**Kick-off: guided die-changing cart with a lifting deck**

An integrator of press-shop equipment wants a battery-driven cart that carries dies between store and press and slides them on and off the press tables. He fits each cart to one customer's site, lays the magnetic guide tape and sets the table heights there. We expect 20 carts a year. The works cost should stay under €30,000.

**Dies.** Up to 2,000 kg, 740 mm long and 1,100 mm wide, with flat steel soles that may run dry (friction up to 0.5). At the rear stands a catch rail, its top 58 mm above the sole, with 45 mm free between rail and die.

**Tables.** Sliding surfaces lie 460 to 900 mm above the floor. Below the front edge runs an upright steel lip, 28 mm thick, its top 110 mm under the sliding surface. Behind the lip 45 mm is free, 25 mm deep; above it 80 mm is free.

**Work**
- Leave the die's rear at least 150 mm past the table's edge, within 30 s.
- Raise the rated die from the lowest table to the highest within 10 s.
- Travel laden at 0.6 m/s or more.
- Make 20 trips of 100 m a shift on one charge, each with a lift and a transfer.

**Site**
- Indoor level concrete, up to 5 mm out of flat in a metre.
- Gates allow 1,500 mm of width and 1,700 mm of height; the parking bay is 2,500 mm long.
- The cart must turn within a radius of 2,300 mm.
- The customer's crane lifts the empty cart and is rated at 2.5 t.

**Safety.** An operator walks beside the cart and holds a radio control for every movement, on the tape too. The lift follows EN 1570-1, with safe support for work under the deck. Finger gaps follow ISO 13854. The cart must not be able to move away from a table while a die is crossing.

---

**What the die asks for**

Two loads settle most of this cart. Sliding a dry die takes 2,000 × 9.81 × 0.5 = 9.8 kN, so I rate the transfer at 10 kN with a 12 kN peak. As the die crosses the front edge, its 19.6 kN stands at the far end of whatever lifts the deck.

I first consider a scissor lift. Folded to 10 degrees, with about 31 kN of die and deck on it, a level cylinder must push 31 / tan 10° = 176 kN, and the die leaves over the scissor's sliding end. A mast behind the die keeps its force constant, so I choose two columns with the deck built round them. The deck runs 415 to 1,015 mm above the floor.

**Lifting from one ram**

A ram directly under the load would need 600 mm of stroke, and retracted it would stand too high. I use 300 mm and a leaf chain over one sheave, which doubles it. The moving parts weigh an estimated 1,150 kg, so the chain carries (2,000 + 1,150) × 9.81 = 31 kN against a strength of 169 kN. The ram sees 62 kN; its 80 mm bore needs 123 bar, and the relief stands at 160. The pump's 7.5 L/min gives 25 mm/s at the ram and 50 mm/s at the deck.

The ram takes the middle, so the chain pulls the deck 97 mm to the left. That costs 31 × 97 / 390 = 7.7 kN of side thrust on the mast rollers, which stand 390 mm apart in height. A tie between the carriage's uprights carries it across. The die itself, 1,334 mm ahead of the chain as it crosses the front edge, adds 19.6 × 1,334 / 390 = 67 kN over the two sides. Hence the 120 mm combined rollers rated at 45 kN each, in rolled mast channel.

**Moving the die past the mast**

A cylinder for the transfer loses on length: it needs 1,000 mm of stroke, and only 966 mm lies between the deck's rear edge and the beam. A single chain in the middle would leave the beam free to skew when a die drags on one side. So a 100 mm square beam crosses the deck, on two side arms that slide on size 30 profile rails, and a 16B roller chain inside each skirt pulls one arm. One cross shaft drives both chains, which keeps the beam square without a second motor and controller. The cost aim decides that.

The 12-tooth sprockets have a pitch radius of 49 mm: 10 kN needs 491 N m at the shaft and, through 18:12 teeth, 327 N m at the gearmotor. It gives 400. The 12 kN peak asks for 393 before chain losses, which uses up the rating. The beam moves at 38 mm/s.

Two couplers on the beam tilt 25 degrees up and carry a hook bar that drops between catch rail and die. The 45 mm gap limits it to 32 mm, toe included. If the die catches at one tip, 10,000 N × 255 mm / 4,290 mm³ = 594 MPa, so the bar is quenched and tempered 42CrMo4.

**Holding on to the table**

The drive wheel may keep only about 4.5 kN on the floor while a die crosses; its grip cannot resist a 10 kN push. Two latches therefore drop 30 degrees behind the table's lip. Shut, each barb stands upright 30 mm ahead of the bumper, 2 mm behind the lip. It pulls above its pivot, so the load keeps it shut. Two dock switches and two latch switches must all report before the beam runs.

**Standing and steering**

Legs with 102 mm wheels pass under the low deck; the 254 mm drive wheel does not fit there and stands behind the mast. Two driven wheels would steer by speed difference, but they need a second traction drive. One steered wheel, turning 90 degrees each way, lets the cart pivot about its load wheels. With the die over the front edge, these carry 19.6 × 1,615 / 1,345 = 23.5 kN from the die, or 5.9 kN each, plus their share of the cart. They are rated at 1,200 kg. Each pair sits in a rocker, so both wheels touch.

The wheel drive's 230 N m gives 1.8 kN at the tread. Rolling about 4 t at 3 % takes 1.2 kN. To turn the wheel on the spot I reckon 0.6 × 10 kN × 20 mm = 120 N m; the steering gearmotor gives 250 through 18:90 teeth.

**Twenty a year**

No casting pattern or press tool pays back at this number. The frames are laser-cut plate and sawn bar, mostly S355, welded. The seats that must agree are machined afterwards, among them the slewing ring's, the rails', the guide blocks' and the beam's ends. Pins and bushes are turned. Wheel drive, ram, rollers, rails, chains, valves and battery are bought.

**Lines, assembly and service**

Deck hoses and cables hang in an energy chain behind the housing. The couplers' hoses come off a spring reel on the right column, because they follow both lift and push. A draw-wire encoder lets the integrator set any table height and the control hold the deck there as the die leaves.

The deck is lowered over the open mast, so the top tie is bolted. Sheave and chain follow, then deck plates, arms and beam, housing, and last the skirts. For work underneath, two struts swing up from between the legs and carry the empty deck. A hatch opens the deck's middle.

**Check against the brief**

- Die of 2,000 kg: met by calculation for lift, chain and transfer; missed at the carriage's bridge when the die crosses off centre. The welded carriage is to be load-tested.
- Die of 740 × 1,100 mm: met, with 822 mm from hook bar to front edge and 1,294 mm across the deck plates.
- Table heights: met, 415 to 1,015 mm.
- Die past the edge: met, 178 mm, in 26 s.
- Lift from 460 to 900 mm: to be tested. Full speed takes 8.8 s, and the creep onto the table's height must fit into the rest.
- Travel: met by calculation, 0.74 m/s.
- One charge: to be tested. I reckon 0.1 kWh a trip and 0.8 kWh of standby, 2.8 kWh of the battery's 4.8.
- Floor: missed at the castors. A rocker takes 10 mm between its wheels, but the castors move only 6.1 mm each way, and a 5 mm hollow under the drive wheel asks for 5 × 1,715 / 1,345 = 6.4 mm. They need more travel.
- Size: met, 2,262 mm long with latches shut, 1,357 wide, 1,494 high.
- Turning radius: met, 2,044 mm to the rear corner.
- Crane: met on mass. My budget is 1.7 t, and adding up the pieces gives nearer 1.95 t. How level it hangs from the mast's two rings is to be tested.
- Radio control: to be tested. The receiver's stop contacts open when the link is lost. If only the control software read the held button, a fault there could keep a movement running after the operator lets go. So the button has two safety contacts of its own in the receiver, which switch a second safety relay. When the button is let go, this relay takes the torque off all three drivers and the current off the pump and the valves of lift and couplers; without the pump the latches stay where they are. How far cart, deck and beam run on is to be measured.
- EN 1570-1: missed until the carriage's bridge and the gap under the deck are put right. Struts and stops are provided; conformity is then to be tested.
- Finger gaps: missed at the mast, where the returning beam comes within 6 mm of the columns, and under the deck, which comes to rest on the legs. The hook bar can also drop to 18 mm above the deck plates, where a finger needs 25; it must stop sooner. Pressure-sensitive edges on the beam's back and the legs' tops must stop beam and deck before they crush a hand. To give them room, the beam must stop further forward and the deck rest higher, by amounts to be worked out; 460 − 415 = 45 mm is free below the lowest table. The sliders' slots keep 27 mm at both ends of travel.
- Staying at the table: missed at the interlock. Two latches hold the cart, to be tested under load, but the interlock only stops the beam. It must also keep the latches shut and the wheel drive off while a die is crossing.
- Cost: not costed. Plate weldments, bought drives and the single transfer motor serve it.

Two thin margins stay open. At the 12 kN peak the hook bar's tip case reaches 713 MPa against a yield of about 750; the driver must cap the peak lower, which also leaves the gearmotor room for chain losses. The left mast track comes close to its rolling limit as the die crosses, by estimate; its load must be worked out with the deck's own weight and a die off centre. Two points I can't accept. A die that crosses 100 mm right of centre may bring one corner of the carriage's bridge to yield; the bridge must be reinforced until this load keeps the lift's full safety factor, at a weight to be worked out. The slots beside the deck stay open where the arms travel; cover bands that run with the slider plates must close them, and need room at the slots' ends.

I haven't yet built any of these changes into the model that follows. Sensing edges, bridge, slot covers, castors, the hook bar's lower stop and interlock each hold up its release.

design.py (build123d, millimetres) builds the pieces and their assembly, and ends with product, the parts list, where each made piece names the folder of its shop programs. Its other words: bodies: what moves as one, the first standing still; joins: how the copies of a body hold; joints: a tree, each at 0 in the pose drawn; stops: copies that meet at the end of a range; loops: pins that close a linkage; couples: gears, screws, belts and cables; rolls: how it runs on the floor; springs: their two ends; cables: drawn only; order: each copy with the way it comes from, and how far; show: about six seconds of the product at work; along: threaded on before the wire is fixed; carries: the load of its use; yearly: how many are made in a year; spec: the ratings, loads, sizes and flows of such a product; drives: what moves each axis; tools: tool points with their payload. Part 1 of 7:

FILE: design.py
"""Battery die-changing cart: a lifting deck round a two-column mast, with a push-pull beam, a hook bar and two docking latches."""
import math

from build123d import *


# x runs forward from the deck's rear edge, y to the left, z up from the floor. A pair of numbers is a span, from and to.
SIDES, RIGHT_SIDE = (-1, 1), -1
UP, DOWN, FRONT, BACK, LEFT, RIGHT = (0, 0, 1), (0, 0, -1), (1, 0, 0), (-1, 0, 0), (0, 1, 0), (0, -1, 0)

# Ranges and ratings
LIFT_STROKE, PUSH_STROKE, STEER_ANGLE = 600, 1000, 90
HOOK_RANGE, LATCH_RANGE = (-5, 25), (0, 30)
PAYLOAD_KG, LOAD_CENTRE = 2000, 800  # from the mast to the middle of a die that lies between the hook bar and the front edge
PUSH_FORCE, PUSH_PEAK, HAND_FORCE = 10000, 12000, 500  # the rated die slides on dry steel, at a friction of up to 0.5

# Legs
LEG_X, LEG_Y, LEG_W, LEG_Z = (90, 2090), 340, 280, (25, 200)
LEG_WALL, LEG_BEND, LEG_LID, LEG_CAP, CAP_RECESS = 8, 10, 12, 10, 8
LEG_IN, LEG_OUT, LEG_ROOF = LEG_Y - LEG_W / 2, LEG_Y + LEG_W / 2, LEG_Z[1] - LEG_LID
WINDOW_X, WINDOW_Z = (1630, 1918), (87, 160)
STEP_X, STEP_Z, STEP_BODY, STEP_DEPTH, STEP_RIM = 390, 111, (244, 82), 38, 4
STEP_FLANGE, STEP_POCKET, STEP_RADII = (270, 134), (234, 72), (28, 20, 16)
STEP_SCREWS = [(-90, 55), (90, 55)]
PAD, PAD_X = (80, 50, 10), (1080, 1700)

# Service struts to EN 1570-1: they lie between the legs, and are swung up past the vertical to carry the empty deck by its first bearer, at 559 of lift
STRUT_L, STRUT_W, STRUT_T, STRUT_Z, STRUT_LEAN, STRUT_HEEL = 730, 40, 15, 160, 3, 30
STRUT_HEAD, STRUT_NOTCH = (72, 25), (44, 20)  # width and height of the head under its seat, and of the notch over it
STRUT_BRACKET, STRUT_GAP, STRUT_OFF_WALL = (60, 80), 16, 8

# Wheels
CASTOR_X, CASTOR_WHEEL, CASTOR_TRAIL, CASTOR_WELL = 215, 100, 35, 180
CASTOR_SCREWS = [(x, y) for x in (-52.5, 52.5) for y in (-40, 40)]
CASTOR_PIVOT, CASTOR_SWING, CASTOR_SPRING_X, CASTOR_SPRING_Z, CASTOR_SPRING_D = (35, -120), 5, -60, (-78, -28), (20, 32)
BOGIE_X, BOGIE_PLATE, BOGIE_WELL, BOGIE_T, CHEEK_W, CHEEK_TONGUE = 1930, (262, 174), (268, 190), 12, 200, (72, 28)
BOGIE_SCREWS = [(x, y) for x in (-114, 114) for y in (-68, 68)]
ROCKER_X, ROCKER_Z, ROCKER_GAP, ROCKER_PLAY, ROCKER_SWING, ROCKER_BUSH_D, ROCKER_TIE = (-100, 100), (-26, 40), 111, 0.5, 4, 32, (30, 22, 34)
LOAD_WHEEL_D, LOAD_WHEEL_W, AXLE_X = 102, 100, (-72, 72)
BEARING_BORE, BEARING_D, BEARING_W = 25, 52, 15  # 6205
AXLE_D, AXLE_GROOVE, KEEPER_T, KEEPER_W, KEEPER_TOP, KEEPER_R = 24.98, 19, 6, 50, 36, 3
SPACER_BORE, SPACER_D, SPACER_W = 25.2, 32, 5
KEEPER_SCREWS = [(-13, 24), (13, 24)]

# Wheel drive and steering
DRIVE_X, DRIVE_WHEEL_D, DRIVE_WHEEL_W = 585, 254, 80
WHEEL_STUD_CIRCLE, WHEEL_STUDS = 98, 5
GEAR_Z, GEAR_W, GEAR_BORE, GEAR_SCREW_CIRCLE, GEAR_SCREWS = 287, 20, 150, 176, 6
MODULE, GEAR_TEETH, PINION_TEETH, BACKLASH = 3, 90, 18, 0.2
PINION_Y, PINION_W, PINION_BORE = MODULE * (GEAR_TEETH + PINION_TEETH) / 2, 24, 19
RING_D, RING_RACE, RING_H, RING_SCREW_CIRCLE, RING_SCREWS = 260, 206, 30, 234, 8
RING_RECESS, STEER_SPIGOT = 2, 50  # recess and bore are cut in one set-up, and fix the gears' centres
STEER_SCREWS = [(x, y) for x in (-38, 38) for y in (-24, 36)]
DRIVE_PLATE_X, DRIVE_PLATE_Z, DRIVE_WALL_T = 400, (340, 355), 10
CROSS_T, CROSS_Z, CROSS_X = 15, 40, (100, 945)
GUIDE_SCREWS, GUIDE_EXIT, GUIDE_DEPTH, CROSS_WAY = [(-75, 62), (75, 62)], (-125, 76), 30, (-160, 135)
SERVICE_W, SERVICE_Z, SERVICE_LAP, SERVICE_T = 280, (110, 270), 12, 3
SERVICE_SCREWS = [(s * 152, z) for s in SIDES for z in SERVICE_Z]

# Mast
COLUMN_X, COLUMN_Y, COLUMN_WALL, COLUMN_R, MAST_TOP = (750, 960), (381, 467), 8, 12, 1435
CHANNEL_X, CHANNEL_W, CHANNEL_DEPTH, CHANNEL_WALL = 852, 156, 60, 18
GUSSET_T, GUSSET_TOP, GUSSET_HEEL = 10, (728, 884), (275, 510)
PANEL_X, PANEL_TOP = (757, 767), 967
HEAD_T, TIE_T, TIE_REAR, TIE_PAD = 20, 20, 830, 320
TIE_SCREWS, RING_BOLT_X = [(778, 0), (936, -19), (936, 19)], 860
SEAT_Z, STAY_Z, STAY_T, STAY_W = (75, 100), 470, 12, 132
COLUMN_WAY_Y, COLUMN_WAY_Z, BEACON_WAY_D = 410, (882, 1140), 13
LIFT_SWITCH_Z = (310, 800)  # the girder covers the lower switch to 100 of lift and the upper from 82 to 590: they check the height encoder and end the travel
STATION_AT, STATION, STATION_SCREWS = (797, 1310), (64, 140, 40), [(0, -60), (0, 60)]  # on the left column, above the raised arm
STOP_BOX, STOP_BOX_SCREWS, STOP_COLLAR = (64, 84, 40), [(-22, -32), (22, 32)], (54, 62, 30)
COLUMN_STOP_Z, PLATFORM_STOP_AT, STOP_POST = 1300, (105, 200, 680), (70, 10)  # behind the right column, and on a post inside the deck's rear edge

# Lift
RAM_X, RAM_D, RAM_BORE, RAM_ROD, RAM_TOP, RAM_SPIGOT = 866, 95, 80, 45, 530, 40
RAM_PORT_Z, RAM_HOSE_Y, RAM_SCREWS = 136, 56, [(-34, 0), (34, 0)]
ENCODER_AT, ENCODER, ENCODER_SCREWS, WIRE_EYE_Z = (895, -160), (56, 56, 80), [(-38, 0), (38, 0)], 360
YOKE_Z, YOKE_W, YOKE_BLOCK_H, YOKE_GAP, CHEEK_T, YOKE_SOCKET = (737, 952), 92, 76, 54, 15, 30
YOKE_SCREWS, YOKE_LEDGE = [(-29, 42), (29, 42)], 12
GREASE_THREAD, GREASE_WAY = 6, 4
SHEAVE_Z, SHEAVE_D, SHEAVE_W, SHEAVE_GROOVE, SHEAVE_BORE, SHEAVE_PIN = 923, 190, 52, (168.8, 40), 48, 40  # the groove is to ISO 4347, for LH1644 pins of up to 37.9
FLAG_T, SHEAVE_FLAG_REACH, COUPLER_FLAG_REACH = 5, 62, 30
PITCH, LEAF_H, LEAF_W, LEAF_PIN, STRAND_LINKS = 25.4, 24, 36, 9.5, (11, 16)  # LH1644 leaf chain and ISO 606 16B roller chain
CHAIN_Y = PITCH / 2 / math.sin(math.radians(7.5))
ANCHOR_Z = [SHEAVE_Z - links * PITCH for links in STRAND_LINKS]
ANCHOR_PLATE_X, ANCHOR_PLATE_Y, ANCHOR_PLATE_Z = 830, 72, (255, 280)
ANCHOR_RIB_X, ANCHOR_RIB_Y, ANCHOR_RIB_T = 845, 135, 15

# Carriage and deck
DECK_LENGTH, DECK_Y, DECK_Z, DECK_T = 2200, 650, (206, 400), 10
FRAME_TOP = DECK_Z[1] - DECK_T
GIRDER_X, GIRDER_Y, GIRDER_FOOT = 800, (280, 300), 210
KNEE_R, KNEE_GAP = 100, 6  # the girder's inner corner, and the room round it in the lane plate
BRIDGE_X, BRIDGE_Z, BRIDGE_NOTCH, BRIDGE_NOTCH_R = (800, 948), (698, 718), (926, 165), 30
BRACE, BRACE_GUSSET_T, BRACE_T = (95, 150), 15, 10
CARRIAGE_TIE_T, CARRIAGE_TIE_Z, CARRIAGE_TIE_RISE_Y = 10, (385, 525), (180, 260)  # its ends rise to the front gussets' feet
ROLLER_Z, ROLLER_D, ROLLER_SPIGOT, ROLLER_TREAD = (262, 652), 119.4, 60, (21, 60)  # the tread takes the whole depth of the channel's track
BULKHEAD_X, WEB_Y, FLANGE_Y = (965, 985), (595, 607), 485
BEARER_X, BEARER, REAR_BEARER_X = (1185, 1555, 1925), (40, 60), 245
REAR_WALL_T, RIB_Y, RIB_T, RIB_SCREW_X = 10, (-300, -50, 300), 12, (40, 190)
PLATFORM_X, PLATFORM_TONGUE = REAR_BEARER_X + BEARER[0] / 2, (345, 445)
PLATFORM_SCREWS = [(REAR_BEARER_X, y) for y in (-560, -430, -130, 130, 430, 560)]
PLATFORM_PAD, PLATFORM_CORNER = (50, 40, 20), (40, 534)
GIRDER_SLOT, GIRDER_SLOTS, BULKHEAD_SLOT, BULKHEAD_SLOT_AT = (160, 60), [(1370, 290), (1690, 290)], (150, 70), (425, 295)  # hand holes
DUCT_Y, DUCT_Z, GIRDER_WAY_X = 555, 260, 1812
LINE_CLIP_D, LINE_CLIP_W, LINE_CLIP_T, LINE_CLIP_REACH = 28, 16, 2, 26
GIRDER_CLIP_X, BEARER_CLIP_Y, BEARER_CLIP_X = (420, 700, 1270, 1560, 1900), (-440, 30, 220, 400), 236
PLATE_W, PLATE_T, PLATE_Y, PLATE_X, PLATE_SCREW_Y, PLATE_SINK = 150, 15, (198, 572), (990, 640), 48, 1.5
PLATE_RAMP, PLATE_RAMP_ANGLE, LANE_HOLE = 70, 2, (12, (1980, 420))  # the ramp leads a die on where the deck stands a little high
THREAD_PAD = (40, 26, 8)  # under the side flange, to lengthen the threads of the outer plates' screws
PLATE_SCREW_X = (BEARER_X, (815, *BEARER_X))
HATCH_Y, HATCH_SLOTS, HATCH_SLOT, HATCH_SCREW_Y = 105, (1777, 2100), (96, 22), 60
SKIRT_Y, SKIRT_T, SKIRT_TOP, SKIRT_SEAM = 669, 5, 397, 1080
SKIRT_POST_X, SKIRT_POST, SKIRT_SCREW_X = (114, 936, 1210, 2040), (50, 20), (-14, 14)
TRAY_SCREW_Y = 627
NIP_T, NIP_H, NIP_LEG, NIP_BLOCK, FINGER_GAP = 15, 12, (35, 328), (20, 43, 20), 27  # the gap is to the slider plate at each end of its stroke, ISO 13854

# Front edge and latches
WALL_X, FASCIA_TOP, GREY_T, GREY_TOP = (2163, 2175), 398, 12, 378
CENTRE_Y, WEAR_Y, CORNER_R, CORNER_ROUND = 198, (490, 545), 14, 6
CENTRE_SCREWS = [(0, 372), (0, 234)]
CENTRE_BACK_SCREWS = [(-168, 240), (168, 240)]
DOCK_SWITCHES, DOCK_SWITCH_D, DOCK_SWITCH_HOLE, DOCK_SWITCH_SINK, DOCK_NUT_H = [(-168, 300), (168, 300)], 18, 18.5, 1, 9  # they see the table's lip up to 7 ahead of the bumper
GREY_SCREWS = [(466, 360), (466, 232)]
WEAR_SCREW_Z = (240, 310)
LATCH_Y, LATCH_W, LATCH_NOSE_X = 365, 124, (2187, 2232)
LATCH_TOP, LATCH_NECK, LATCH_BARB, LATCH_SILL = 376, 351, 339, 328
LATCH_SCREWS = {8: (48, 357.5), 6: (54, 369)}  # by thread: from the nose's middle, and from the floor
BARB_ROOT, LATCH_HOLE_D, LATCH_HOLES = 23, 5, [(y, 355) for y in (-27, -7, 7, 27)]
LATCH_PIVOT, LATCH_TAIL, LATCH_SWITCH = (2140, 292), (2116, 349), (2050, 268)
LATCH_SIGNAL, LATCH_FLAG_R = 28, 9  # the switch makes at this angle, with the barb 11 behind the lip; a barb that lands on the lip stops at 21
LEVER_Y, LEVER_T, LEVER_HUB, LEVER_ARM, LEVER_ELBOW = 50, 20, 20, (2100, 349), 2146
LEVER_SLOT, LEVER_SLOT_Z, LATCH_BEARING, LATCH_BEARING_SCREW_Z = 24, (296, 382), (45, 79, 80), (-26, 26)
LATCH_FOOT_Z = 326

# Push-pull drive
LINK_X, LINK_LENGTH, LINK_SCREWS, LINK_WINDOW = 436, 96, [(-38, 68), (38, 68)], (52, 20)
CHAIN_PIN, CHAIN_PIN_SPAN = 8.28, (-18, 23.5)  # ISO 606 16B joining pins, 36.1 + 5.4 long, their clip outboard
SHAFT_X, SHAFT_Z, SHAFT_D, SHAFT_END = LINK_X - 13 * PITCH, 305, 40, 666
SMALL_TEETH, LARGE_TEETH, SPROCKET_W, ROLLER = 12, 18, 16, 15.88
HUB, LARGE_HUB, MOTOR_HUB = (68, (-22, 34)), (80, (-8, 82)), (68, (-20, 60))  # diameter, and span from the teeth's middle
LOOP_Y, LOOP_LINKS, REDUCTION_Y = 632, 73, -236
IDLER_X, TAKE_UP = SHAFT_X + LOOP_LINKS * PITCH, (-5, 42)  # the idler takes up 2 % of wear, or a pair of links
KEY, LONG_KEY, MOTOR_KEY = (12, 8, 56, 5), 90, 70  # DIN 6885: width, height, length, depth in the shaft; each hub on the cross shaft has two, at 85 MPa or less at the peak
FLANGE_BEARING_SCREWS, FLANGE_BEARING_T, INSERT_D, SHAFT_WAY = [(-72, 0), (72, 0)], 14, 60, 54
RAIL_W, RAIL_H, BLOCK, BLOCK_X = 28, 26, (97, 60, 42), (285, 587)  # size 30 profile rail
BLOCK_SCREWS = [(x, z) for x in (-20, 20) for z in (-20, 20)]
SLIDER_X, SLIDER_FOOT, SLIDER_T, SLIDER_POCKET, SLIDER_POCKET_R, STRIKER = (212, 660), 228, 15, (108, 72, 2), 12, (12, 12, 32)
RAIL_X = (SLIDER_X[0], SLIDER_X[1] + PUSH_STROKE)  # 24.5 beyond the blocks at each end of the stroke
RAIL_BAR, RAIL_Y = (40, 8), 612  # the seat's bar, and its face as milled in the welded frame
RAIL_SCREW_X, RAIL_SEAT = range(256, 1617, 80), 16
STOP, BUFFER_Y, BUFFER_H = (20, 60, 40), 653, 12
IDLER_BORE, IDLER_RACE, IDLER_W, IDLER_BOSS, IDLER_PIN_END = 25, 47, 30, (69, 29), 20  # NNF 5005; it carries both strands, 12 kN at the peak
TENSIONER_X, TENSIONER_H, TENSIONER_THROAT, TENSIONER_GAP, TENSIONER_R, TENSIONER_SCREW_X = (-118, 22), 45, -58, 30.4, 9, (-103, -73)  # from the idler's axis
TENSIONER_W, JACK_BLOCK, JACK_LENGTH, WASHER_T = 2 * (LOOP_Y - WEB_Y[1]), (30, 50, 50), 90, 2.5
CHAIN_GUIDE, CHAIN_GUIDE_X, CHAIN_GUIDE_SCREW_X, CHAIN_GUIDE_SCREW_Z = (40, 25, 5), (160, 1720), range(190, 1691, 300), 16
PUSH_SWITCH_X, PUSH_SWITCH_Z, SWITCH_HOLE, SWITCH_LENGTH, SWITCH_GAP = (226, 1646), 233, 12.5, 68, 2

# Transfer gearmotor and what stands round it
GEARMOTOR_X, GEARMOTOR_Y, GEARMOTOR_Z = 206, -320, 604
PEDESTAL, GEARMOTOR_FEET = (40, 110, 90), ((-98, 98), (-38, 38))
GEARMOTOR_SCREWS = [(x, y) for x in GEARMOTOR_FEET[0] for y in GEARMOTOR_FEET[1]]
VALVE_SCREWS, JUNCTION_SCREWS = [(-35, 10), (35, 10)], [(-30, -30), (30, 15)]
LOOP_X, LOOP_POSTS, LOOP_TOP, LOOP_ROD, LOOP_BEND = 47, (-380, -10), 872, 18, 40
GUARD_X, GUARD_Y, GUARD_DEPTH, GUARD_T, GUARD_BEND, GUARD_FOOT, GUARD_SCREW_X = (26, 285), -170, 90, 2, 3, 30, (165, 210)
GUARD_TOP, GUARD_EAVE, GUARD_CROWN_X, GUARD_BACK_T, GUARD_BACK_BEND = 682, 625, 145, 4, 5
HOSE_COVER_X, HOSE_COVER_Y, HOSE_COVER_TOP = (340, 392), (-312, -55), 724
HOSE_COVER_FOOT_X, HOSE_COVER_SCREWS = 327, [(335, -235), (335, -75)]
DECK_WAY_SLOT, HOSE_WAY, SIGNAL_WAY = (130, 30), (305, -130), (30, -350)

# Energy chain: it hangs in a U across the cart, from the housing's back to the rear platform
CARRIER_X, CARRIER_Y, CARRIER_Z, CARRIER_BEND_Z, CARRIER_LANE = 354, (80, 230), (420, 720), 375, 11  # of a pair, the moving end is the first
CARRIER_END, CARRIER_FOOT, CARRIER_SCREW_X, CARRIER_LUG = (77, 30, 40), 25, 45, (139, 8, 40)
CARRIER_NOTCH = (296, (62, 274))

# Beam, arms and couplers
ARM_X, ARM_Y, ARM_Z, ARM_R = (212, 1166), (612, 667), (438, 538), 4
ARM_COUNTERBORE = (15, 18)
ARM_SCREWS = [(x, z) for x in (891, 1009, 1127) for z in (-22, 22)] + [(950, 0), (1068, 0)]
BEAM_X, BEAM_Z, BEAM_WALL, BEAM_R = (966, 1066), (452, 552), 8, 12
END_PLATE_X, END_PLATE_T, BEAM_SHIM = 850, 18, 2  # the shims are ground to suit, so that the arms stand on their guides without strain
WEDGE_W, WEDGE_H, WEDGE_ANGLE, WEDGE_LAND = 96, 90, 48, 4
BEAM_END = ARM_Y[0] - BEAM_SHIM - END_PLATE_T
COUPLER_Y, COUPLER_PIVOT, LUG_R, LUG_T, LUG_GAP, COUPLER_PIN = 335, (1118, 497), 40, 20, 51, 20
BODY_D, BODY_X, BODY_FLATS, BODY_TOP, BODY_CHAMFER, BUSH_D = 56, (-26, 144), 49.6, 20, 1.5, 25
FORK, FORK_T, FORK_GAP, EYE_W, CROSS_PIN_X = (110, 56), 10, 17, 16, 115
FORK_W = FORK_GAP + 2 * FORK_T
NOSE_D, NOSE_SHANK, NOSE_SHANK_D, NOSE_END, NOSE_FLAT_X, NOSE_FLATS = 36, (25, 52), 24.96, 264, 220, 24
HOOK_X, HOOK_LENGTH, HOOK, HOOK_WALL, HOOK_TOE, HOOK_SEAT, HOOK_SCREW_Y = 228, 1180, (32, 34), 28, 12, 5, 7.5
HOOK_HOLE_D, HOOK_HOLES, NOSE_PIN_HEAD, NOSE_PIN_RECESS = 5, [(y, 22) for y in (-136, 74, 92)], (36, 10), (20, 4)
HOOK_SWITCH, HOOK_WAY_Y = (-29, -18), -505  # it sees the right coupler's tail while the hook is down
HAND_HOLE, HAND_HOLE_R, HAND_HOLE_Y, BEAM_COVER, BEAM_COVER_SCREWS = (100, 60), 12, -305, (136, 74), [(-60, 0), (60, 0)]
FOOT_PIVOT, FOOT_W, FOOT_SOLE, FOOT_EAR = (1016, 36), 50, 10, 18
FOOT_HEEL, FOOT_SOLE_W, FOOT_SCREWS = -38, 90, [(x, y) for x in (-27, 7) for y in (-34, 34)]
LATCH_FOOT_HEEL, LATCH_FOOT_SCREWS = -62, [(-30, -14), (-30, 14)]
FOOT_TOP, FOOT_ROUND = 14, 12
PIN_D, PIN_HEAD, PIN_GROOVE, CLIP_T = 12, (18, 4), 9, 1.1  # DIN 6799 9
CYLINDER_D, CYLINDER_BORE, CYLINDER_ROD, COUPLER_BARREL, LATCH_BARREL = 40, 32, 16, 132, 120
CYLINDER_GLAND, CYLINDER_PISTON, COUPLER_TRAVEL, LATCH_TRAVEL = 16, 22, (-38, 7), (0, 32)
MANIFOLD_X, MANIFOLD_Y, MANIFOLD_H, MANIFOLD_SCREW_Y = (968, 1000), (-598, -462), 30, (-580, -490)
MANIFOLD_PORT_Y, CLAMP_X = (-565, -535, -505, -475), 1016
ARM_CLAMP_X = 730

# Housing on the drive plate
HOUSING_X, HOUSING_Y, HOUSING_TOP, HOUSING_T, HOUSING_LIP, HOUSING_BEND = 440, 440, 912, 3, 30, 4
SIDE_SCREW_X, REAR_SCREW_Y, LIP_SCREW, LID_LIP = (540, 610, 680), (-300, 0, 300), 19, 22
VENTS = [(y, z) for y in (-300, 300) for z in range(460, 581, 20)]
FAN, FAN_GUARD_T, FAN_Z, FAN_VENTS = (120, 25), 2, 520, [(0, z) for z in range(480, 561, 20)]
FAN_SCREWS = [(y, z) for y in (-52.5, 52.5) for z in (-52.5, 52.5)]
HOUSING_WAY_Z, GROMMET_HOLES = 825, range(-50, 51, 20)
HOOP_Y, HOOP_X, HOOP_TOP, HOOP_TUBE, HOOP_WALL = (-398, 85), (444, 742), 1002, 25, 2
CROSS_RAIL_X, CROSS_RAIL_Y, CROSS_RAIL_D, CROSS_RAIL_WALL, CROSS_RAIL_BEND = 522, (-410, 428), 18, 2, 36
HANDLE_AT, HANDLE, HANDLE_TILT, HANDLE_ROD, HANDLE_BEND = (535, 856), (128, 28), 10, 8, 16
RECEIVER_AT, RECEIVER, RECEIVER_SCREWS = (625, -235), (170, 150, 26), [(0, -62), (0, 62)]
ISOLATOR_AT, KEY_SWITCH_AT, CHARGE_SOCKET_AT = (585, -70), (640, 30), (580, 30)

# Inside the housing
BATTERY_AT, BATTERY, BATTERY_SCREWS = (610, -265), (230, 280, 500), [(x, y) for x in (-125, 125) for y in (-100, 100)]
PACK_AT, TANK, PACK_SCREWS = (590, 330), (190, 150, 245), [(x, y) for x in (-106, 106) for y in (-55, 0)]
RAM_HOSE_WAY, GUIDE_WAY = (722, 375), (480, -125)
RACK_X, RACK_Y, RACK_TOP, RACK_T, RACK_BEND, RACK_FOOT, RACK_SCREW_Y = 737, (-112, 246), 900, 5, 6, 42, (-80, 215)
DEVICES = {  # size across, up and deep; places on the rack
    "traction driver": ((140, 140, 60), [(-35, 470)]),
    "servo driver": ((80, 140, 50), [(95, 470), (195, 470)]),
    "fuse block": ((220, 36, 40), [(100, 600)]),
    "precharge": ((50, 36, 30), [(-65, 600)]),
    "contactor": ((64, 56, 60), [(-65, 690), (195, 690)]),
    "fuse holder": ((96, 36, 40), [(60, 690)]),
    "converter": ((84, 70, 40), [(-62, 835)]),
    "safety relay": ((45, 70, 70), [(35, 835)]),
    "button relay": ((22.5, 70, 70), [(-4, 835)]),
}
BOARD, BOARD_AT, BOARD_STAND, STANDOFF_D = (180, 130, 1.6), (154, 825), 12, 4.2
BOARD_HOLE, BOARD_HOLES, PLUG_ROW = 3.2, [(u, v) for u in (-85, 0, 85) for v in (-60, 60)], 58
UPPER_PLUGS = {"supply": 72, "fan": 61, "radio": 48, "relay": 34, "beacon": 23, "upper switch": 12, "lower switch": -12, "hold contact": -24, "holding valve": -34, "safety": -46, "lift valves": -59, "hook valves": -72}
LOWER_PLUGS = {"guide": 70, "height": 55, "drivers": 41, "hook switch": 28, "deck": -24, "pump": -60}
BOARD_PLUGS = {name: (u, v) for plugs, v in ((UPPER_PLUGS, PLUG_ROW), (LOWER_PLUGS, -PLUG_ROW)) for name, u in plugs.items()}  # the middle of each socket

# Reel and beacon on the right column
REEL_AT, REEL_D, REEL_FLANGES = (708, 1301), 256, (96, 138)
BRACKET_X, BRACKET_Z, BRACKET_T = (665, 898), (1256, 1342), 25
BRACKET_SCREWS = [(x, z) for x in (841, 884) for z in (1270, 1328)]
SPINDLE_SCREWS = [(x, z) for x in (-22, 22) for z in (-22, 22)]
BEACON_AT, BEACON_D, TAB_T, TAB_SCREWS = (822, 1404), 56, 4, [(26, -27), (44, -27)]
LENS_FLUTES, LENS_FLUTE_D = 20, 5

# ISO metric threads: pitch, clearance hole, and head sizes
THREAD = {3: 0.5, 4: 0.7, 5: 0.8, 6: 1, 8: 1.25, 10: 1.5, 12: 1.75, 16: 2, 20: 2.5}
CLEAR = {3: 3.4, 4: 4.5, 5: 5.5, 6: 6.6, 8: 9, 10: 11, 12: 13.5, 16: 17.5, 20: 22}
CAP_HEAD = {3: 5.5, 4: 7, 5: 8.5, 6: 10, 8: 13, 10: 16, 12: 18, 16: 24}
BUTTON_HEAD = {4: 7.6, 5: 9.5, 6: 10.5, 8: 14, 10: 17.5}
SUNK_HEAD = {6: 13.44, 8: 17.92, 10: 22.4, 16: 33.6}
CLINCH_HOLE, CABLE_WAY, PANEL_HOLE = 6.4, 30, 22.5  # for a self-clinching nut M5, a cable bush and a 22 mm panel device
NUT = {4: (7, 5), 5: (8, 6.2), 10: (16, 8.4), 12: (18, 10.8), 16: (24, 14.8), 18: (27, 15.8), 20: (30, 18)}
COUNTERBORE = {6: (10.5, 6.5), 8: (14, 8.5)}
LEAD_IN, PIN_PLAY, BUSH_PLAY, BUSH_GRIP, SOCKET_PLAY = 0.5, 0.2, 0.1, 0.05, 0.1


def mid(span):
    return (span[0] + span[1]) / 2


def size(span):
    return span[1] - span[0]


def both(width):
    return -width / 2, width / 2


def circle_of(diameter, count, start=0):
    return [(diameter / 2 * math.cos(math.radians(start + 360 * k / count)), diameter / 2 * math.sin(math.radians(start + 360 * k / count))) for k in range(count)]


def shifted(points, u, v):
    return [(a + u, b + v) for a, b in points]


def swing(point, pivot, angle):
    """A point (x, z) turned about a pivot along y; a positive angle lowers what lies ahead of the pivot."""
    cos, sin, dx, dz = math.cos(math.radians(angle)), math.sin(math.radians(angle)), point[0] - pivot[0], point[1] - pivot[1]
    return pivot[0] + dx * cos + dz * sin, pivot[1] - dx * sin + dz * cos


def pitch_radius(teeth):
    return PITCH / 2 / math.sin(math.pi / teeth)


# Sketch features

def datum(u, v):
    """Sketch in the cart's own sizes, with this point as the piece's origin."""
    return Locations((-u, -v))


def outline(*corners, mode=Mode.ADD):
    """A polygon; a third number rounds that corner."""
    face = Face(Wire.make_polygon([c[:2] for c in corners]))
    for u, v, radius in (c for c in corners if len(c) > 2):
        face = face.fillet_2d(radius, [face.vertices().sort_by_distance((u, v, 0))[0]])
    add(face, mode=mode)


def rect(u, v, radius=0, mode=Mode.ADD):
    with Locations((mid(u), mid(v))):
        if radius:
            RectangleRounded(abs(size(u)), abs(size(v)), radius, mode=mode)
        else:
            Rectangle(abs(size(u)), abs(size(v)), mode=mode)


def holes(diameter, points):
    with Locations(*points):
        Circle(diameter / 2, mode=Mode.SUBTRACT)


def slots(length, width, points, turn=0):
    with Locations(*points):
        SlotOverall(length, width, rotation=turn, mode=Mode.SUBTRACT)


def link(start, start_r, end, end_r):
    """Two circles and the tangents between them."""
    heading = math.atan2(end[1] - start[1], end[0] - start[0])
    spread = math.acos((start_r - end_r) / math.dist(start, end))
    rim = [(c[0] + r * math.cos(heading + s * spread), c[1] + r * math.sin(heading + s * spread)) for c, r, s in ((start, start_r, -1), (end, end_r, -1), (end, end_r, 1), (start, start_r, 1))]
    outline(*rim)
    for centre, radius in ((start, start_r), (end, end_r)):
        with Locations(centre):
            Circle(radius)


# Solid features. "axis" is x, y or z; points give the other two coordinates, in the order x, y, z.

def point_on(axis, along, u, v):
    return {"x": (along, u, v), "y": (u, along, v), "z": (u, v, along)}[axis]


def entries(axis, start, end, points):
    way = point_on(axis, math.copysign(1, end - start), 0, 0)
    return Locations(*[Plane(point_on(axis, start, u, v), z_dir=way).location for u, v in points])


ON_BASE = (Align.CENTER, Align.CENTER, Align.MIN)


def block(x, y, z, mode=Mode.ADD):
    with Locations((mid(x), mid(y), mid(z))):
        Box(abs(size(x)), abs(size(y)), abs(size(z)), mode=mode)


def boss(axis, diameter, span, points=((0, 0),), mode=Mode.ADD):
    with entries(axis, *span, points):
        Cylinder(diameter / 2, abs(size(span)), align=ON_BASE, mode=mode)


def bore(axis, diameter, span, points=((0, 0),)):
    boss(axis, diameter, span, points, Mode.SUBTRACT)


def tapped(axis, thread, span, points=((0, 0),)):
    """A blind thread over the span, its core drilled three pitches deeper."""
    bore(axis, thread, span, points)
    bore(axis, thread - THREAD[thread], (span[1], span[1] + math.copysign(3 * THREAD[thread], size(span))), points)


def countersunk(axis, thread, span, points, sink=0):
    """A clearance hole over the span, countersunk for ISO 10642 at its start."""
    mouth = SUNK_HEAD[thread] / 2 + sink
    bore(axis, CLEAR[thread], span, points)
    with entries(axis, *span, points):
        Cone(mouth, thread / 2, mouth - thread / 2, align=ON_BASE, mode=Mode.SUBTRACT)


def counterbored(axis, thread, span, points):
    """A clearance hole over the span, counterbored for ISO 4762 at its start."""
    diameter, depth = COUNTERBORE[thread]
    bore(axis, CLEAR[thread], span, points)
    bore(axis, diameter, (span[0], span[0] + math.copysign(depth, size(span))), points)


def seat(axis, diameter, span, points=((0, 0),), blind=False):
    """A reamed or bored hole with a lead-in at each open end."""
    bore(axis, diameter, span, points)
    for start, end in [span] if blind else [span, span[::-1]]:
        with entries(axis, start, end, points):
            Cone(diameter / 2 + LEAD_IN, diameter / 2 - LEAD_IN, 2 * LEAD_IN, align=ON_BASE, mode=Mode.SUBTRACT)


def turned(*profile):
    """The half section (radius, z) of a round piece."""
    with BuildSketch(Plane.XZ) as section:
        outline(*profile)
    return section.sketch


def hexagon(across, z):
    with BuildSketch(Plane.XY.offset(z)) as section:
        RegularPolygon(across / 2, 6, major_radius=False)
    return section.sketch


def folded(path, thickness, radius):
    """The section of a sheet along its outer faces, which turn left at each corner, each bend a right angle."""
    ways = [Vector(b[0] - a[0], b[1] - a[1]).normalized() for a, b in zip(path, path[1:])]
    inward = [Vector(-w.Y, w.X) * thickness for w in ways]
    steps = [inward[0], *(a + b for a, b in zip(inward, inward[1:])), inward[-1]]
    inner = [(p[0] + s.X, p[1] + s.Y) for p, s in zip(path, steps)]
    outline(path[0], *[(*p, radius + thickness) for p in path[1:-1]], path[-1], inner[-1], *[(*p, radius) for p in inner[-2:0:-1]], inner[0])


def gear_section(teeth):
    """Involute teeth of 20 degrees, the first on +x."""
    pressure = math.radians(20)
    pitch = MODULE * teeth / 2
    base, root, tip = pitch * math.cos(pressure), pitch - 1.25 * MODULE, pitch + MODULE

    def flank(radius, k, side):
        roll = math.acos(min(base / radius, 1))
        half = (math.pi * MODULE / 2 - BACKLASH) / (2 * pitch) + math.tan(pressure) - pressure - math.tan(roll) + roll
        angle = 2 * math.pi * k / teeth + side * half
        return Vector(radius * math.cos(angle), radius * math.sin(angle))

    foot = max(base, root)
    edges = []
    for k in range(teeth):
        for side in (-1, 1):
            edges.append(Edge.make_three_point_arc(*[flank(r, k, side) for r in (foot, (foot + tip) / 2, tip)]))
            if root < base:
                edges.append(Edge.make_line(flank(root, k, side), flank(base, k, side)))
        edges += [Edge.make_line(flank(tip, k, -1), flank(tip, k, 1)), Edge.make_line(flank(root, k, 1), flank(root, k + 1, -1))]
    return Face(Wire(edges))


# Base

def make_leg():
    height = LEG_ROOF - LEG_Z[0]
    with BuildPart() as leg:
        with BuildSketch(Plane.YZ):
            folded([(-LEG_W / 2, height), (-LEG_W / 2, 0), (LEG_W / 2, 0), (LEG_W / 2, height)], LEG_WALL, LEG_BEND)
        extrude(amount=size(LEG_X))
        with BuildSketch(Plane.XZ), datum(LEG_X[0], LEG_Z[0]):
            rect(WINDOW_X, WINDOW_Z, 16)
            with Locations((STEP_X, STEP_Z)):
                RectangleRounded(STEP_BODY[0] + 1, STEP_BODY[1] + 1, STEP_RADII[1])
        extrude(amount=LEG_W, both=True, mode=Mode.SUBTRACT)
        with BuildSketch(), datum(LEG_X[0], 0):  # wheel wells
            with Locations((BOGIE_X, 0)):
                RectangleRounded(*BOGIE_WELL, 12)
            with Locations((CASTOR_X, 0)):
                Circle(CASTOR_WELL / 2)
        extrude(amount=LEG_WALL, mode=Mode.SUBTRACT)
        bore("y", 6, both(LEG_W), shifted(STEP_SCREWS, STEP_X - LEG_X[0], STEP_Z - LEG_Z[0]))
    return leg.part


def make_leg_lid():
    with BuildPart() as lid:
        with BuildSketch(), datum(LEG_X[0], 0):
            rect(LEG_X, both(LEG_W))
            holes(10, shifted(CASTOR_SCREWS, CASTOR_X, 0))
            holes(12, shifted(BOGIE_SCREWS, BOGIE_X, 0))
        extrude(amount=LEG_LID)
    return lid.part


def make_leg_cap():
    half, top = LEG_W / 2 - LEG_WALL, LEG_ROOF - LEG_Z[0]
    with BuildPart() as cap:
        with BuildSketch(Plane.YZ):
            outline((-half, LEG_WALL, LEG_BEND), (half, LEG_WALL, LEG_BEND), (half, top), (-half, top))
        extrude(amount=LEG_CAP)
    return cap.part


def make_rest_pad():
    with BuildPart() as pad:
        with BuildSketch():
            RectangleRounded(*PAD[:2], 5)
        extrude(amount=PAD[2])
    return pad.part


STRUT_PIVOT = (BEARER_X[0] + STRUT_L * math.sin(math.radians(STRUT_LEAN)), STRUT_Z)
STRUT_Y = LEG_IN - STRUT_OFF_WALL - FORK_W / 2


def make_service_strut():  # heel and head are turned by the lean, so that both lie level when it stands
    half, (head, neck), (notch, horn) = STRUT_W / 2, STRUT_HEAD, STRUT_NOTCH
    fork = [(-neck - half, half), (-neck, head / 2), (horn, head / 2), (horn, notch / 2 + 6), (horn / 2, notch / 2), (0, notch / 2)]
    fork = [(STRUT_L + x, s * z) for s in SIDES for x, z in fork[::-s]]
    heel = [swing(corner, (0, 0), STRUT_LEAN) for corner in ((0, STRUT_HEEL), (-half, STRUT_HEEL))]
    with BuildPart() as strut:
        with BuildSketch(Plane.XZ):
            outline((-half * math.tan(math.radians(45 + STRUT_LEAN / 2)), -half, half + 4), fork[0], *[swing(corner, (STRUT_L, 0), STRUT_LEAN) for corner in fork[1:-1]], fork[-1], (STRUT_W, half), *heel)
        extrude(amount=STRUT_T / 2, both=True)
        seat("y", PIN_D + PIN_PLAY, both(STRUT_T))
    return strut.part


def make_strut_bracket():  # the slot's floor stops the strut lying and standing; the pin's clip has room beside the leg
    (length, height), half, wall = STRUT_BRACKET, STRUT_W / 2, LEG_IN - STRUT_Y
    with BuildPart() as bracket:
        block(both(length), (-FORK_W / 2, wall), (half - height, half))
        for span in (both(STRUT_GAP), (FORK_W / 2, wall)):
            block(both(length), span, (-half, half), Mode.SUBTRACT)
        seat("y", PIN_D, both(FORK_W), blind=True)
    return bracket.part


def make_step_pocket():
    with BuildPart() as step:
        with BuildSketch():
            RectangleRounded(*STEP_FLANGE, STEP_RADII[0])
        extrude(amount=STEP_RIM)
        with BuildSketch():
            RectangleRounded(*STEP_BODY, STEP_RADII[1])
        extrude(amount=-STEP_DEPTH)
        with BuildSketch(Plane.XY.offset(STEP_RIM)):
            RectangleRounded(*STEP_POCKET, STEP_RADII[2])
        extrude(amount=-STEP_DEPTH, mode=Mode.SUBTRACT)
        bore("z", CLEAR[6], (0, STEP_RIM), STEP_SCREWS)
    return step.part


def make_cross_plate():  # the front one carries the second tape sensor
    with BuildPart() as plate:
        with BuildSketch(Plane.YZ), datum(0, CROSS_Z):
            rect(both(2 * LEG_IN), (CROSS_Z, LEG_Z[1]))
            holes(6, GUIDE_SCREWS)
            holes(CABLE_WAY, [CROSS_WAY])
        extrude(amount=CROSS_T)
    return plate.part


def saddle(half_width, top):
    """A wall that reaches down between the legs and stands on both."""
    half = [(LEG_IN, CROSS_Z), (LEG_IN, LEG_Z[1]), (half_width, LEG_Z[1]), (half_width, top)]
    outline(*half, *[(-y, z) for y, z in reversed(half)])


def make_drive_wall():
    with BuildPart() as wall:
        with BuildSketch(Plane.YZ), datum(0, CROSS_Z):
            saddle(COLUMN_Y[1] - GUSSET_T, DRIVE_PLATE_Z[0])
            rect(both(SERVICE_W), SERVICE_Z, 30, Mode.SUBTRACT)
            holes(6, GUIDE_SCREWS + SERVICE_SCREWS)
            holes(CABLE_WAY, [GUIDE_EXIT])
        extrude(amount=DRIVE_WALL_T)
    return wall.part


def make_service_cover():  # guards the steering gears, and comes off for the wheel's nuts
    with BuildPart() as cover:
        with BuildSketch(Plane.YZ), datum(0, SERVICE_Z[0]):
            rect(both(SERVICE_W + 4 * SERVICE_LAP), (SERVICE_Z[0] - SERVICE_LAP, SERVICE_Z[1] + SERVICE_LAP), 8)
            holes(CLEAR[6], SERVICE_SCREWS)
        extrude(amount=-SERVICE_T)
    return cover.part


SIDE_SCREWS = [(x, s * (HOUSING_Y - LIP_SCREW)) for s in SIDES for x in SIDE_SCREW_X]
HOUSING_SCREWS = SIDE_SCREWS + [(HOUSING_X + LIP_SCREW, y) for y in REAR_SCREW_Y]
RACK_SCREWS = [(RACK_X + RACK_T - RACK_FOOT + 13, y) for y in RACK_SCREW_Y]


def make_drive_plate():
    edge, tongue = COLUMN_Y[1] - GUSSET_T, COLUMN_Y[0] - 2
    half = [(DRIVE_PLATE_X, edge), (COLUMN_X[0], edge), (COLUMN_X[0], tongue), (PANEL_X[0], tongue)]
    with BuildPart() as plate:
        with BuildSketch(), datum(DRIVE_X, 0):
            outline(*half, *[(x, -y) for x, y in reversed(half)])
            holes(RING_RACE - 2, [(DRIVE_X, 0)])
            holes(CLEAR[8], shifted(circle_of(RING_SCREW_CIRCLE, RING_SCREWS, 22.5), DRIVE_X, 0))
            holes(8, shifted(STEER_SCREWS, DRIVE_X, PINION_Y) + shifted(BATTERY_SCREWS, *BATTERY_AT) + shifted(PACK_SCREWS, *PACK_AT))
            holes(6, HOUSING_SCREWS + RACK_SCREWS)
            holes(CABLE_WAY, [RAM_HOSE_WAY, GUIDE_WAY])
        extrude(amount=size(DRIVE_PLATE_Z))
        bore("z", RING_D + SOCKET_PLAY, (0, RING_RECESS))
        seat("z", STEER_SPIGOT, (0, size(DRIVE_PLATE_Z)), [(0, PINION_Y)])
    return plate.part


def make_ram_seat():
    with BuildPart() as seat:
        with BuildSketch(), datum(RAM_X, 0):
            rect((PANEL_X[1], CROSS_X[1]), both(2 * LEG_IN))
            holes(RAM_SPIGOT + 0.5, [(RAM_X, 0)])
            holes(CLEAR[20], [(RAM_X, -CHAIN_Y)])
            holes(CLEAR[10], shifted(RAM_SCREWS, RAM_X, 0))
            holes(6, shifted(ENCODER_SCREWS, *ENCODER_AT))
        extrude(amount=size(SEAT_Z))
    return seat.part


def make_ram_stay():
    with BuildPart() as stay:
        with BuildSketch():
            rect((PANEL_X[1] - RAM_X, 0), both(STAY_W))
            Circle(STAY_W / 2)
            rect((RAM_D / 2 + 10.5, STAY_W), both(STAY_W), mode=Mode.SUBTRACT)
            holes(RAM_D + 1, [(0, 0)])
        extrude(amount=STAY_T)
    return stay.part


# Load wheels: each pair sits in a rocker, which turns on a pin between the two cheeks of its bogie

AXLE_GRIP = ROCKER_GAP + 2 * BOGIE_T
BOGIE_GAP = AXLE_GRIP + 2 * ROCKER_PLAY
ROCKER_PIN_GRIP = BOGIE_GAP + 2 * BOGIE_T
CHEEK_SHOULDER = round(swing((AXLE_X[1] + KEEPER_W / 2 - KEEPER_R, KEEPER_TOP - KEEPER_R), (0, 0), -ROCKER_SWING)[1] + KEEPER_R, 1)


def make_bogie_plate():
    with BuildPart() as plate:
        with BuildSketch():
            RectangleRounded(*BOGIE_PLATE, 8)
            holes(CLEAR[12], BOGIE_SCREWS)
        extrude(amount=-BOGIE_T)
    return plate.part


def make_bogie_cheek():
    top, tongue = LEG_ROOF - BOGIE_T - LOAD_WHEEL_D / 2, CHEEK_TONGUE[0] / 2
    half = [(tongue, -CHEEK_TONGUE[1], 24), (tongue, CHEEK_SHOULDER, 5), (CHEEK_W / 2, CHEEK_SHOULDER, 2), (CHEEK_W / 2, top)]
    with BuildPart() as cheek:
        with BuildSketch(Plane.XZ):
            outline(*half, *[(-c[0], *c[1:]) for c in reversed(half)])
            holes(8, KEEPER_SCREWS)
        extrude(amount=BOGIE_T / 2, both=True)
        seat("y", BEARING_BORE, both(BOGIE_T))
    return cheek.part


def make_rocker_plate():
    with BuildPart() as plate:
        with BuildSketch(Plane.XZ):
            outline((ROCKER_X[0], ROCKER_Z[0], 24), (ROCKER_X[1], ROCKER_Z[0], 24), (ROCKER_X[1], ROCKER_Z[1], 6), (ROCKER_X[0], ROCKER_Z[1], 6))
            holes(8, [point for x in AXLE_X for point in shifted(KEEPER_SCREWS, x, 0)])
        extrude(amount=BOGIE_T / 2, both=True)
        seat("y", BEARING_BORE, both(BOGIE_T), [(x, 0) for x in AXLE_X])
        seat("y", ROCKER_BUSH_D, both(BOGIE_T))
    return plate.part


def make_rocker_tie():
    with BuildPart() as tie:
        block(both(ROCKER_TIE[0]), both(ROCKER_GAP), ROCKER_TIE[1:])
    return tie.part


def make_rocker_bush():
    return make_bush(BEARING_BORE, ROCKER_BUSH_D, BOGIE_T)


def make_axle(grip=AXLE_GRIP):
    r, neck, groove = AXLE_D / 2, AXLE_GROOVE / 2, KEEPER_T + 0.2
    with BuildPart() as axle:
        revolve(turned((0, -grip), (r - 1, -grip), (r, 1 - grip), (r, -0.1), (neck, -0.1), (neck, groove - 0.1), (r, groove - 0.1), (r, groove + 4), (r - 1, groove + 5), (0, groove + 5)), Axis.Z)
    return axle.part


def make_rocker_pin():
    return make_axle(ROCKER_PIN_GRIP)


def make_wheel_spacer():
    with BuildPart() as spacer:
        revolve(turned((SPACER_BORE / 2, 0), (SPACER_D / 2, 0), (SPACER_D / 2, SPACER_W), (SPACER_BORE / 2, SPACER_W)), Axis.Z)
    return spacer.part


def make_keeper():
    with BuildPart() as keeper:
        with BuildSketch(Plane.XZ):
            rect(both(KEEPER_W), (AXLE_GROOVE / 2 + 0.2, KEEPER_TOP), KEEPER_R)
            holes(CLEAR[8], KEEPER_SCREWS)
        extrude(amount=KEEPER_T / 2, both=True)
    return keeper.part


# Steering

def make_steering_gear():
    with BuildPart() as gear:
        extrude(gear_section(GEAR_TEETH), GEAR_W, UP)
        seat("z", GEAR_BORE, (0, GEAR_W))
        bore("z", CLEAR[8], (0, GEAR_W), circle_of(GEAR_SCREW_CIRCLE, GEAR_SCREWS))
    return gear.part

PINION_KEYWAY = (6, PINION_BORE / 2 + 2.8)  # DIN 6885 6 x 6


def make_steering_pinion():
    with BuildPart() as pinion:
        extrude(gear_section(PINION_TEETH), PINION_W, UP)
        seat("z", PINION_BORE, (0, PINION_W))
        block((0, PINION_KEYWAY[1]), both(PINION_KEYWAY[0]), (0, PINION_W), Mode.SUBTRACT)
    return pinion.part


# Mast

COLUMN_H = MAST_TOP - LEG_Z[1]
COLUMN_AT = mid(COLUMN_X), mid(COLUMN_Y)
TOP_TIE_SCREWS = [point for s in SIDES for point in shifted(TIE_SCREWS, 0, s * COLUMN_AT[1])]


def make_column(side, rear_ways, outer_holes):
    length, width = size(COLUMN_X), size(COLUMN_Y)
    with BuildPart() as column:
        with BuildSketch():
            RectangleRounded(length, width, COLUMN_R)
            RectangleRounded(length - 2 * COLUMN_WALL, width - 2 * COLUMN_WALL, COLUMN_R - COLUMN_WALL, mode=Mode.SUBTRACT)
        extrude(amount=COLUMN_H)
        bore("x", CABLE_WAY, (-length / 2, COLUMN_WALL - length / 2), [(side * (COLUMN_WAY_Y - COLUMN_AT[1]), z - LEG_Z[1]) for z in rear_ways])
        for diameter, points in outer_holes:
            bore("y", diameter, (side * width / 2, side * (width / 2 - COLUMN_WALL)), shifted(points, -COLUMN_AT[0], -LEG_Z[1]))
    return column.part


def make_right_column():
    plain = make_column(RIGHT_SIDE, COLUMN_WAY_Z, [(8, BRACKET_SCREWS), (5, shifted(TAB_SCREWS, *BEACON_AT)), (BEACON_WAY_D, [BEACON_AT])])
    rear, stop = (-size(COLUMN_X) / 2, COLUMN_WALL - size(COLUMN_X) / 2), (0, COLUMN_STOP_Z - LEG_Z[1])
    with BuildPart() as column:
        add(plain)
        bore("x", 5, rear, shifted(STOP_BOX_SCREWS, *stop))
        bore("x", BEACON_WAY_D, rear, [stop])
    return column.part


def make_left_column():
    return make_column(-RIGHT_SIDE, COLUMN_WAY_Z[:1], [(5, shifted(STATION_SCREWS, *STATION_AT)), (BEACON_WAY_D, [STATION_AT])])


def make_mast_channel():  # a rolled mast section, whose tracks work-harden under the rollers; its fillets are left out
    with BuildPart() as channel:
        with BuildSketch():
            rect(both(CHANNEL_W), (0, CHANNEL_DEPTH))
            rect(both(CHANNEL_W - 2 * CHANNEL_WALL), (CHANNEL_WALL, CHANNEL_DEPTH), mode=Mode.SUBTRACT)
        extrude(amount=COLUMN_H - 8)
    return channel.part


def make_column_head():
    # its seam lies in a chamfer and is dressed flush under the top tie; the edge is square here
    with BuildPart() as head:
        with BuildSketch(), datum(COLUMN_AT[0], 0):
            rect((COLUMN_X[0] + COLUMN_WALL, COLUMN_X[1] - COLUMN_WALL), both(size(COLUMN_Y) - 2 * COLUMN_WALL), COLUMN_R - COLUMN_WALL + 1)
            holes(12, TIE_SCREWS)
            holes(20, [(RING_BOLT_X, 0)])
        extrude(amount=-HEAD_T)
    return head.part


def make_gusset():
    with BuildPart() as gusset:
        with BuildSketch(Plane.XZ), datum(COLUMN_X[0], LEG_Z[1]):
            outline((GUSSET_HEEL[0], LEG_Z[1]), (COLUMN_X[0], LEG_Z[1]), (COLUMN_X[0], GUSSET_TOP[1]), (*GUSSET_TOP, 10), (*GUSSET_HEEL, 10))
        extrude(amount=GUSSET_T / 2, both=True)
    return gusset.part


def make_mast_panel():
    with BuildPart() as panel:
        with BuildSketch(Plane.YZ), datum(0, CROSS_Z):
            saddle(COLUMN_Y[0], PANEL_TOP)
            holes(CABLE_WAY, [(RAM_HOSE_Y, RAM_PORT_Z)])
            holes(SWITCH_HOLE, [(mid(GIRDER_Y), z) for z in LIFT_SWITCH_Z])
        extrude(amount=size(PANEL_X))
    return panel.part


def make_top_tie():
    half = [(TIE_REAR, TIE_PAD, 20), (COLUMN_X[0], TIE_PAD, 5), (COLUMN_X[0], COLUMN_Y[1], 10), (COLUMN_X[1], COLUMN_Y[1], 10)]
    with BuildPart() as tie:
        with BuildSketch(), datum(COLUMN_AT[0], 0):
            outline(*half, *[(x, -y, r) for x, y, r in reversed(half)])
            holes(CLEAR[12], TOP_TIE_SCREWS)
            holes(CLEAR[20], [(RING_BOLT_X, s * COLUMN_AT[1]) for s in SIDES])
        extrude(amount=TIE_T)
    return tie.part


def make_reel_bracket():
    with BuildPart() as bracket:
        with BuildSketch(Plane.XZ), datum(*REEL_AT):
            rect(BRACKET_X, BRACKET_Z, 4)
            holes(CLEAR[8], BRACKET_SCREWS)
            holes(CLEAR[8], shifted(SPINDLE_SCREWS, *REEL_AT))
        extrude(amount=BRACKET_T)
    return bracket.part


def make_beacon_tab():
    with BuildPart() as tab:
        with BuildSketch(Plane.XZ):
            Circle(BEACON_D / 2 + 1)
            rect((6, 54), (-36, -18), 3)
            holes(12, [(0, 0)])
            holes(CLEAR[5], TAB_SCREWS)
        extrude(amount=TAB_T)
    return tab.part


# Ram head

def make_yoke_block():
    with BuildPart() as yoke:
        Box(YOKE_GAP, YOKE_W, YOKE_BLOCK_H, align=ON_BASE)
        Box(YOKE_GAP + 2 * CHEEK_T, YOKE_W, YOKE_LEDGE, align=ON_BASE)  # the cheeks stand on these ledges
        seat("z", RAM_ROD + SOCKET_PLAY, (0, YOKE_SOCKET), blind=True)
        bore("z", CLEAR[12], (0, YOKE_BLOCK_H))
        for face in both(YOKE_GAP):
            tapped("x", 10, (face, face - math.copysign(23, face)), YOKE_SCREWS)
    return yoke.part


def make_yoke_cheek():
    top, pin = size(YOKE_Z), SHEAVE_Z - YOKE_Z[0]
    with BuildPart() as cheek:
        with BuildSketch(Plane.YZ):
            outline((-YOKE_W / 2, YOKE_LEDGE), (YOKE_W / 2, YOKE_LEDGE), (YOKE_W / 2, top, 16), (-YOKE_W / 2, top, 16))
            holes(CLEAR[10], YOKE_SCREWS)
            holes(8, [(0, pin - SHEAVE_FLAG_REACH)])
        extrude(amount=CHEEK_T)
        seat("x", SHEAVE_PIN, (CHEEK_T, 0), [(0, pin)], blind=True)
    return cheek.part


def make_sheave():
    rim, floor, half, groove, hole = SHEAVE_D / 2, SHEAVE_GROOVE[0] / 2, SHEAVE_W / 2, SHEAVE_GROOVE[1] / 2, SHEAVE_BORE / 2
    flank = [(hole, half - 1), (hole + 1, half), (rim - 1, half), (rim, half - 1), (rim, groove), (floor, groove)]
    with BuildPart() as sheave:
        revolve(turned(*flank, *[(r, -z) for r, z in reversed(flank)]), Axis.Z)
    return sheave.part


def make_bush(hole, outside, length):
    outer = (outside + BUSH_GRIP) / 2
    with BuildPart() as bush:
        revolve(turned((0, 0), (outer - LEAD_IN, 0), (outer, LEAD_IN), (outer, length - LEAD_IN), (outer - LEAD_IN, length), (0, length)), Axis.Z)
        seat("z", hole + BUSH_PLAY, (0, length))
    return bush.part


def make_sheave_bush():
    return make_bush(SHEAVE_PIN, SHEAVE_BORE, SHEAVE_W / 2 - 2)


def make_flag_pin(diameter, grip):
    """A pin whose spigot is welded into its flag."""
    r, spigot = diameter / 2 - 0.02, diameter * 0.375
    with BuildPart() as pin:
        revolve(turned((0, -grip), (r - 1, -grip), (r, 1 - grip), (r, 0), (spigot, 0), (spigot, FLAG_T + 2), (spigot - 1, FLAG_T + 3), (0, FLAG_T + 3)), Axis.Z)
    return pin.part


def make_flag(diameter, reach, thread):
    with BuildPart() as flag:
        with BuildSketch():
            link((0, 0), diameter / 2 + 7, (reach, 0), thread + 4)
            holes(diameter * 0.75 + 0.4, [(0, 0)])
            holes(CLEAR[thread], [(reach, 0)])
        extrude(amount=FLAG_T)
    return flag.part


SHEAVE_GRIP = YOKE_GAP + 2 * CHEEK_T


def make_sheave_pin():
    with BuildPart() as pin:
        add(make_flag_pin(SHEAVE_PIN, SHEAVE_GRIP))
        bore("z", GREASE_THREAD, (-SHEAVE_GRIP, 8 - SHEAVE_GRIP))
        bore("z", GREASE_THREAD - THREAD[GREASE_THREAD], (-SHEAVE_GRIP, 5 - SHEAVE_GRIP / 2))
        bore("y", GREASE_WAY, both(SHEAVE_PIN), [(0, -SHEAVE_GRIP / 2)])
    return pin.part


def make_sheave_flag():
    return make_flag(SHEAVE_PIN, SHEAVE_FLAG_REACH, 8)


# Carriage and deck frame

def make_carriage_girder():
    with BuildPart() as girder:
        with BuildSketch(Plane.XZ), datum(GIRDER_X, GIRDER_FOOT):
            outline((GIRDER_X, GIRDER_FOOT), (WALL_X[0], GIRDER_FOOT), (WALL_X[0], FRAME_TOP), (BRIDGE_X[1], FRAME_TOP, KNEE_R), (BRIDGE_X[1], BRIDGE_Z[0]), (GIRDER_X, BRIDGE_Z[0]))
            for x in BEARER_X:
                rect((x - BEARER[0] / 2 - 0.2, x + BEARER[0] / 2 + 0.2), (FRAME_TOP - BEARER[1], FRAME_TOP), mode=Mode.SUBTRACT)
            holes(ROLLER_SPIGOT + 0.4, [(CHANNEL_X, z) for z in ROLLER_Z])
            holes(12, [LATCH_SWITCH])
            holes(CABLE_WAY, [(GIRDER_WAY_X, DUCT_Z)])
            slots(*GIRDER_SLOT, GIRDER_SLOTS)
        extrude(amount=size(GIRDER_Y) / 2, both=True)
    return girder.part
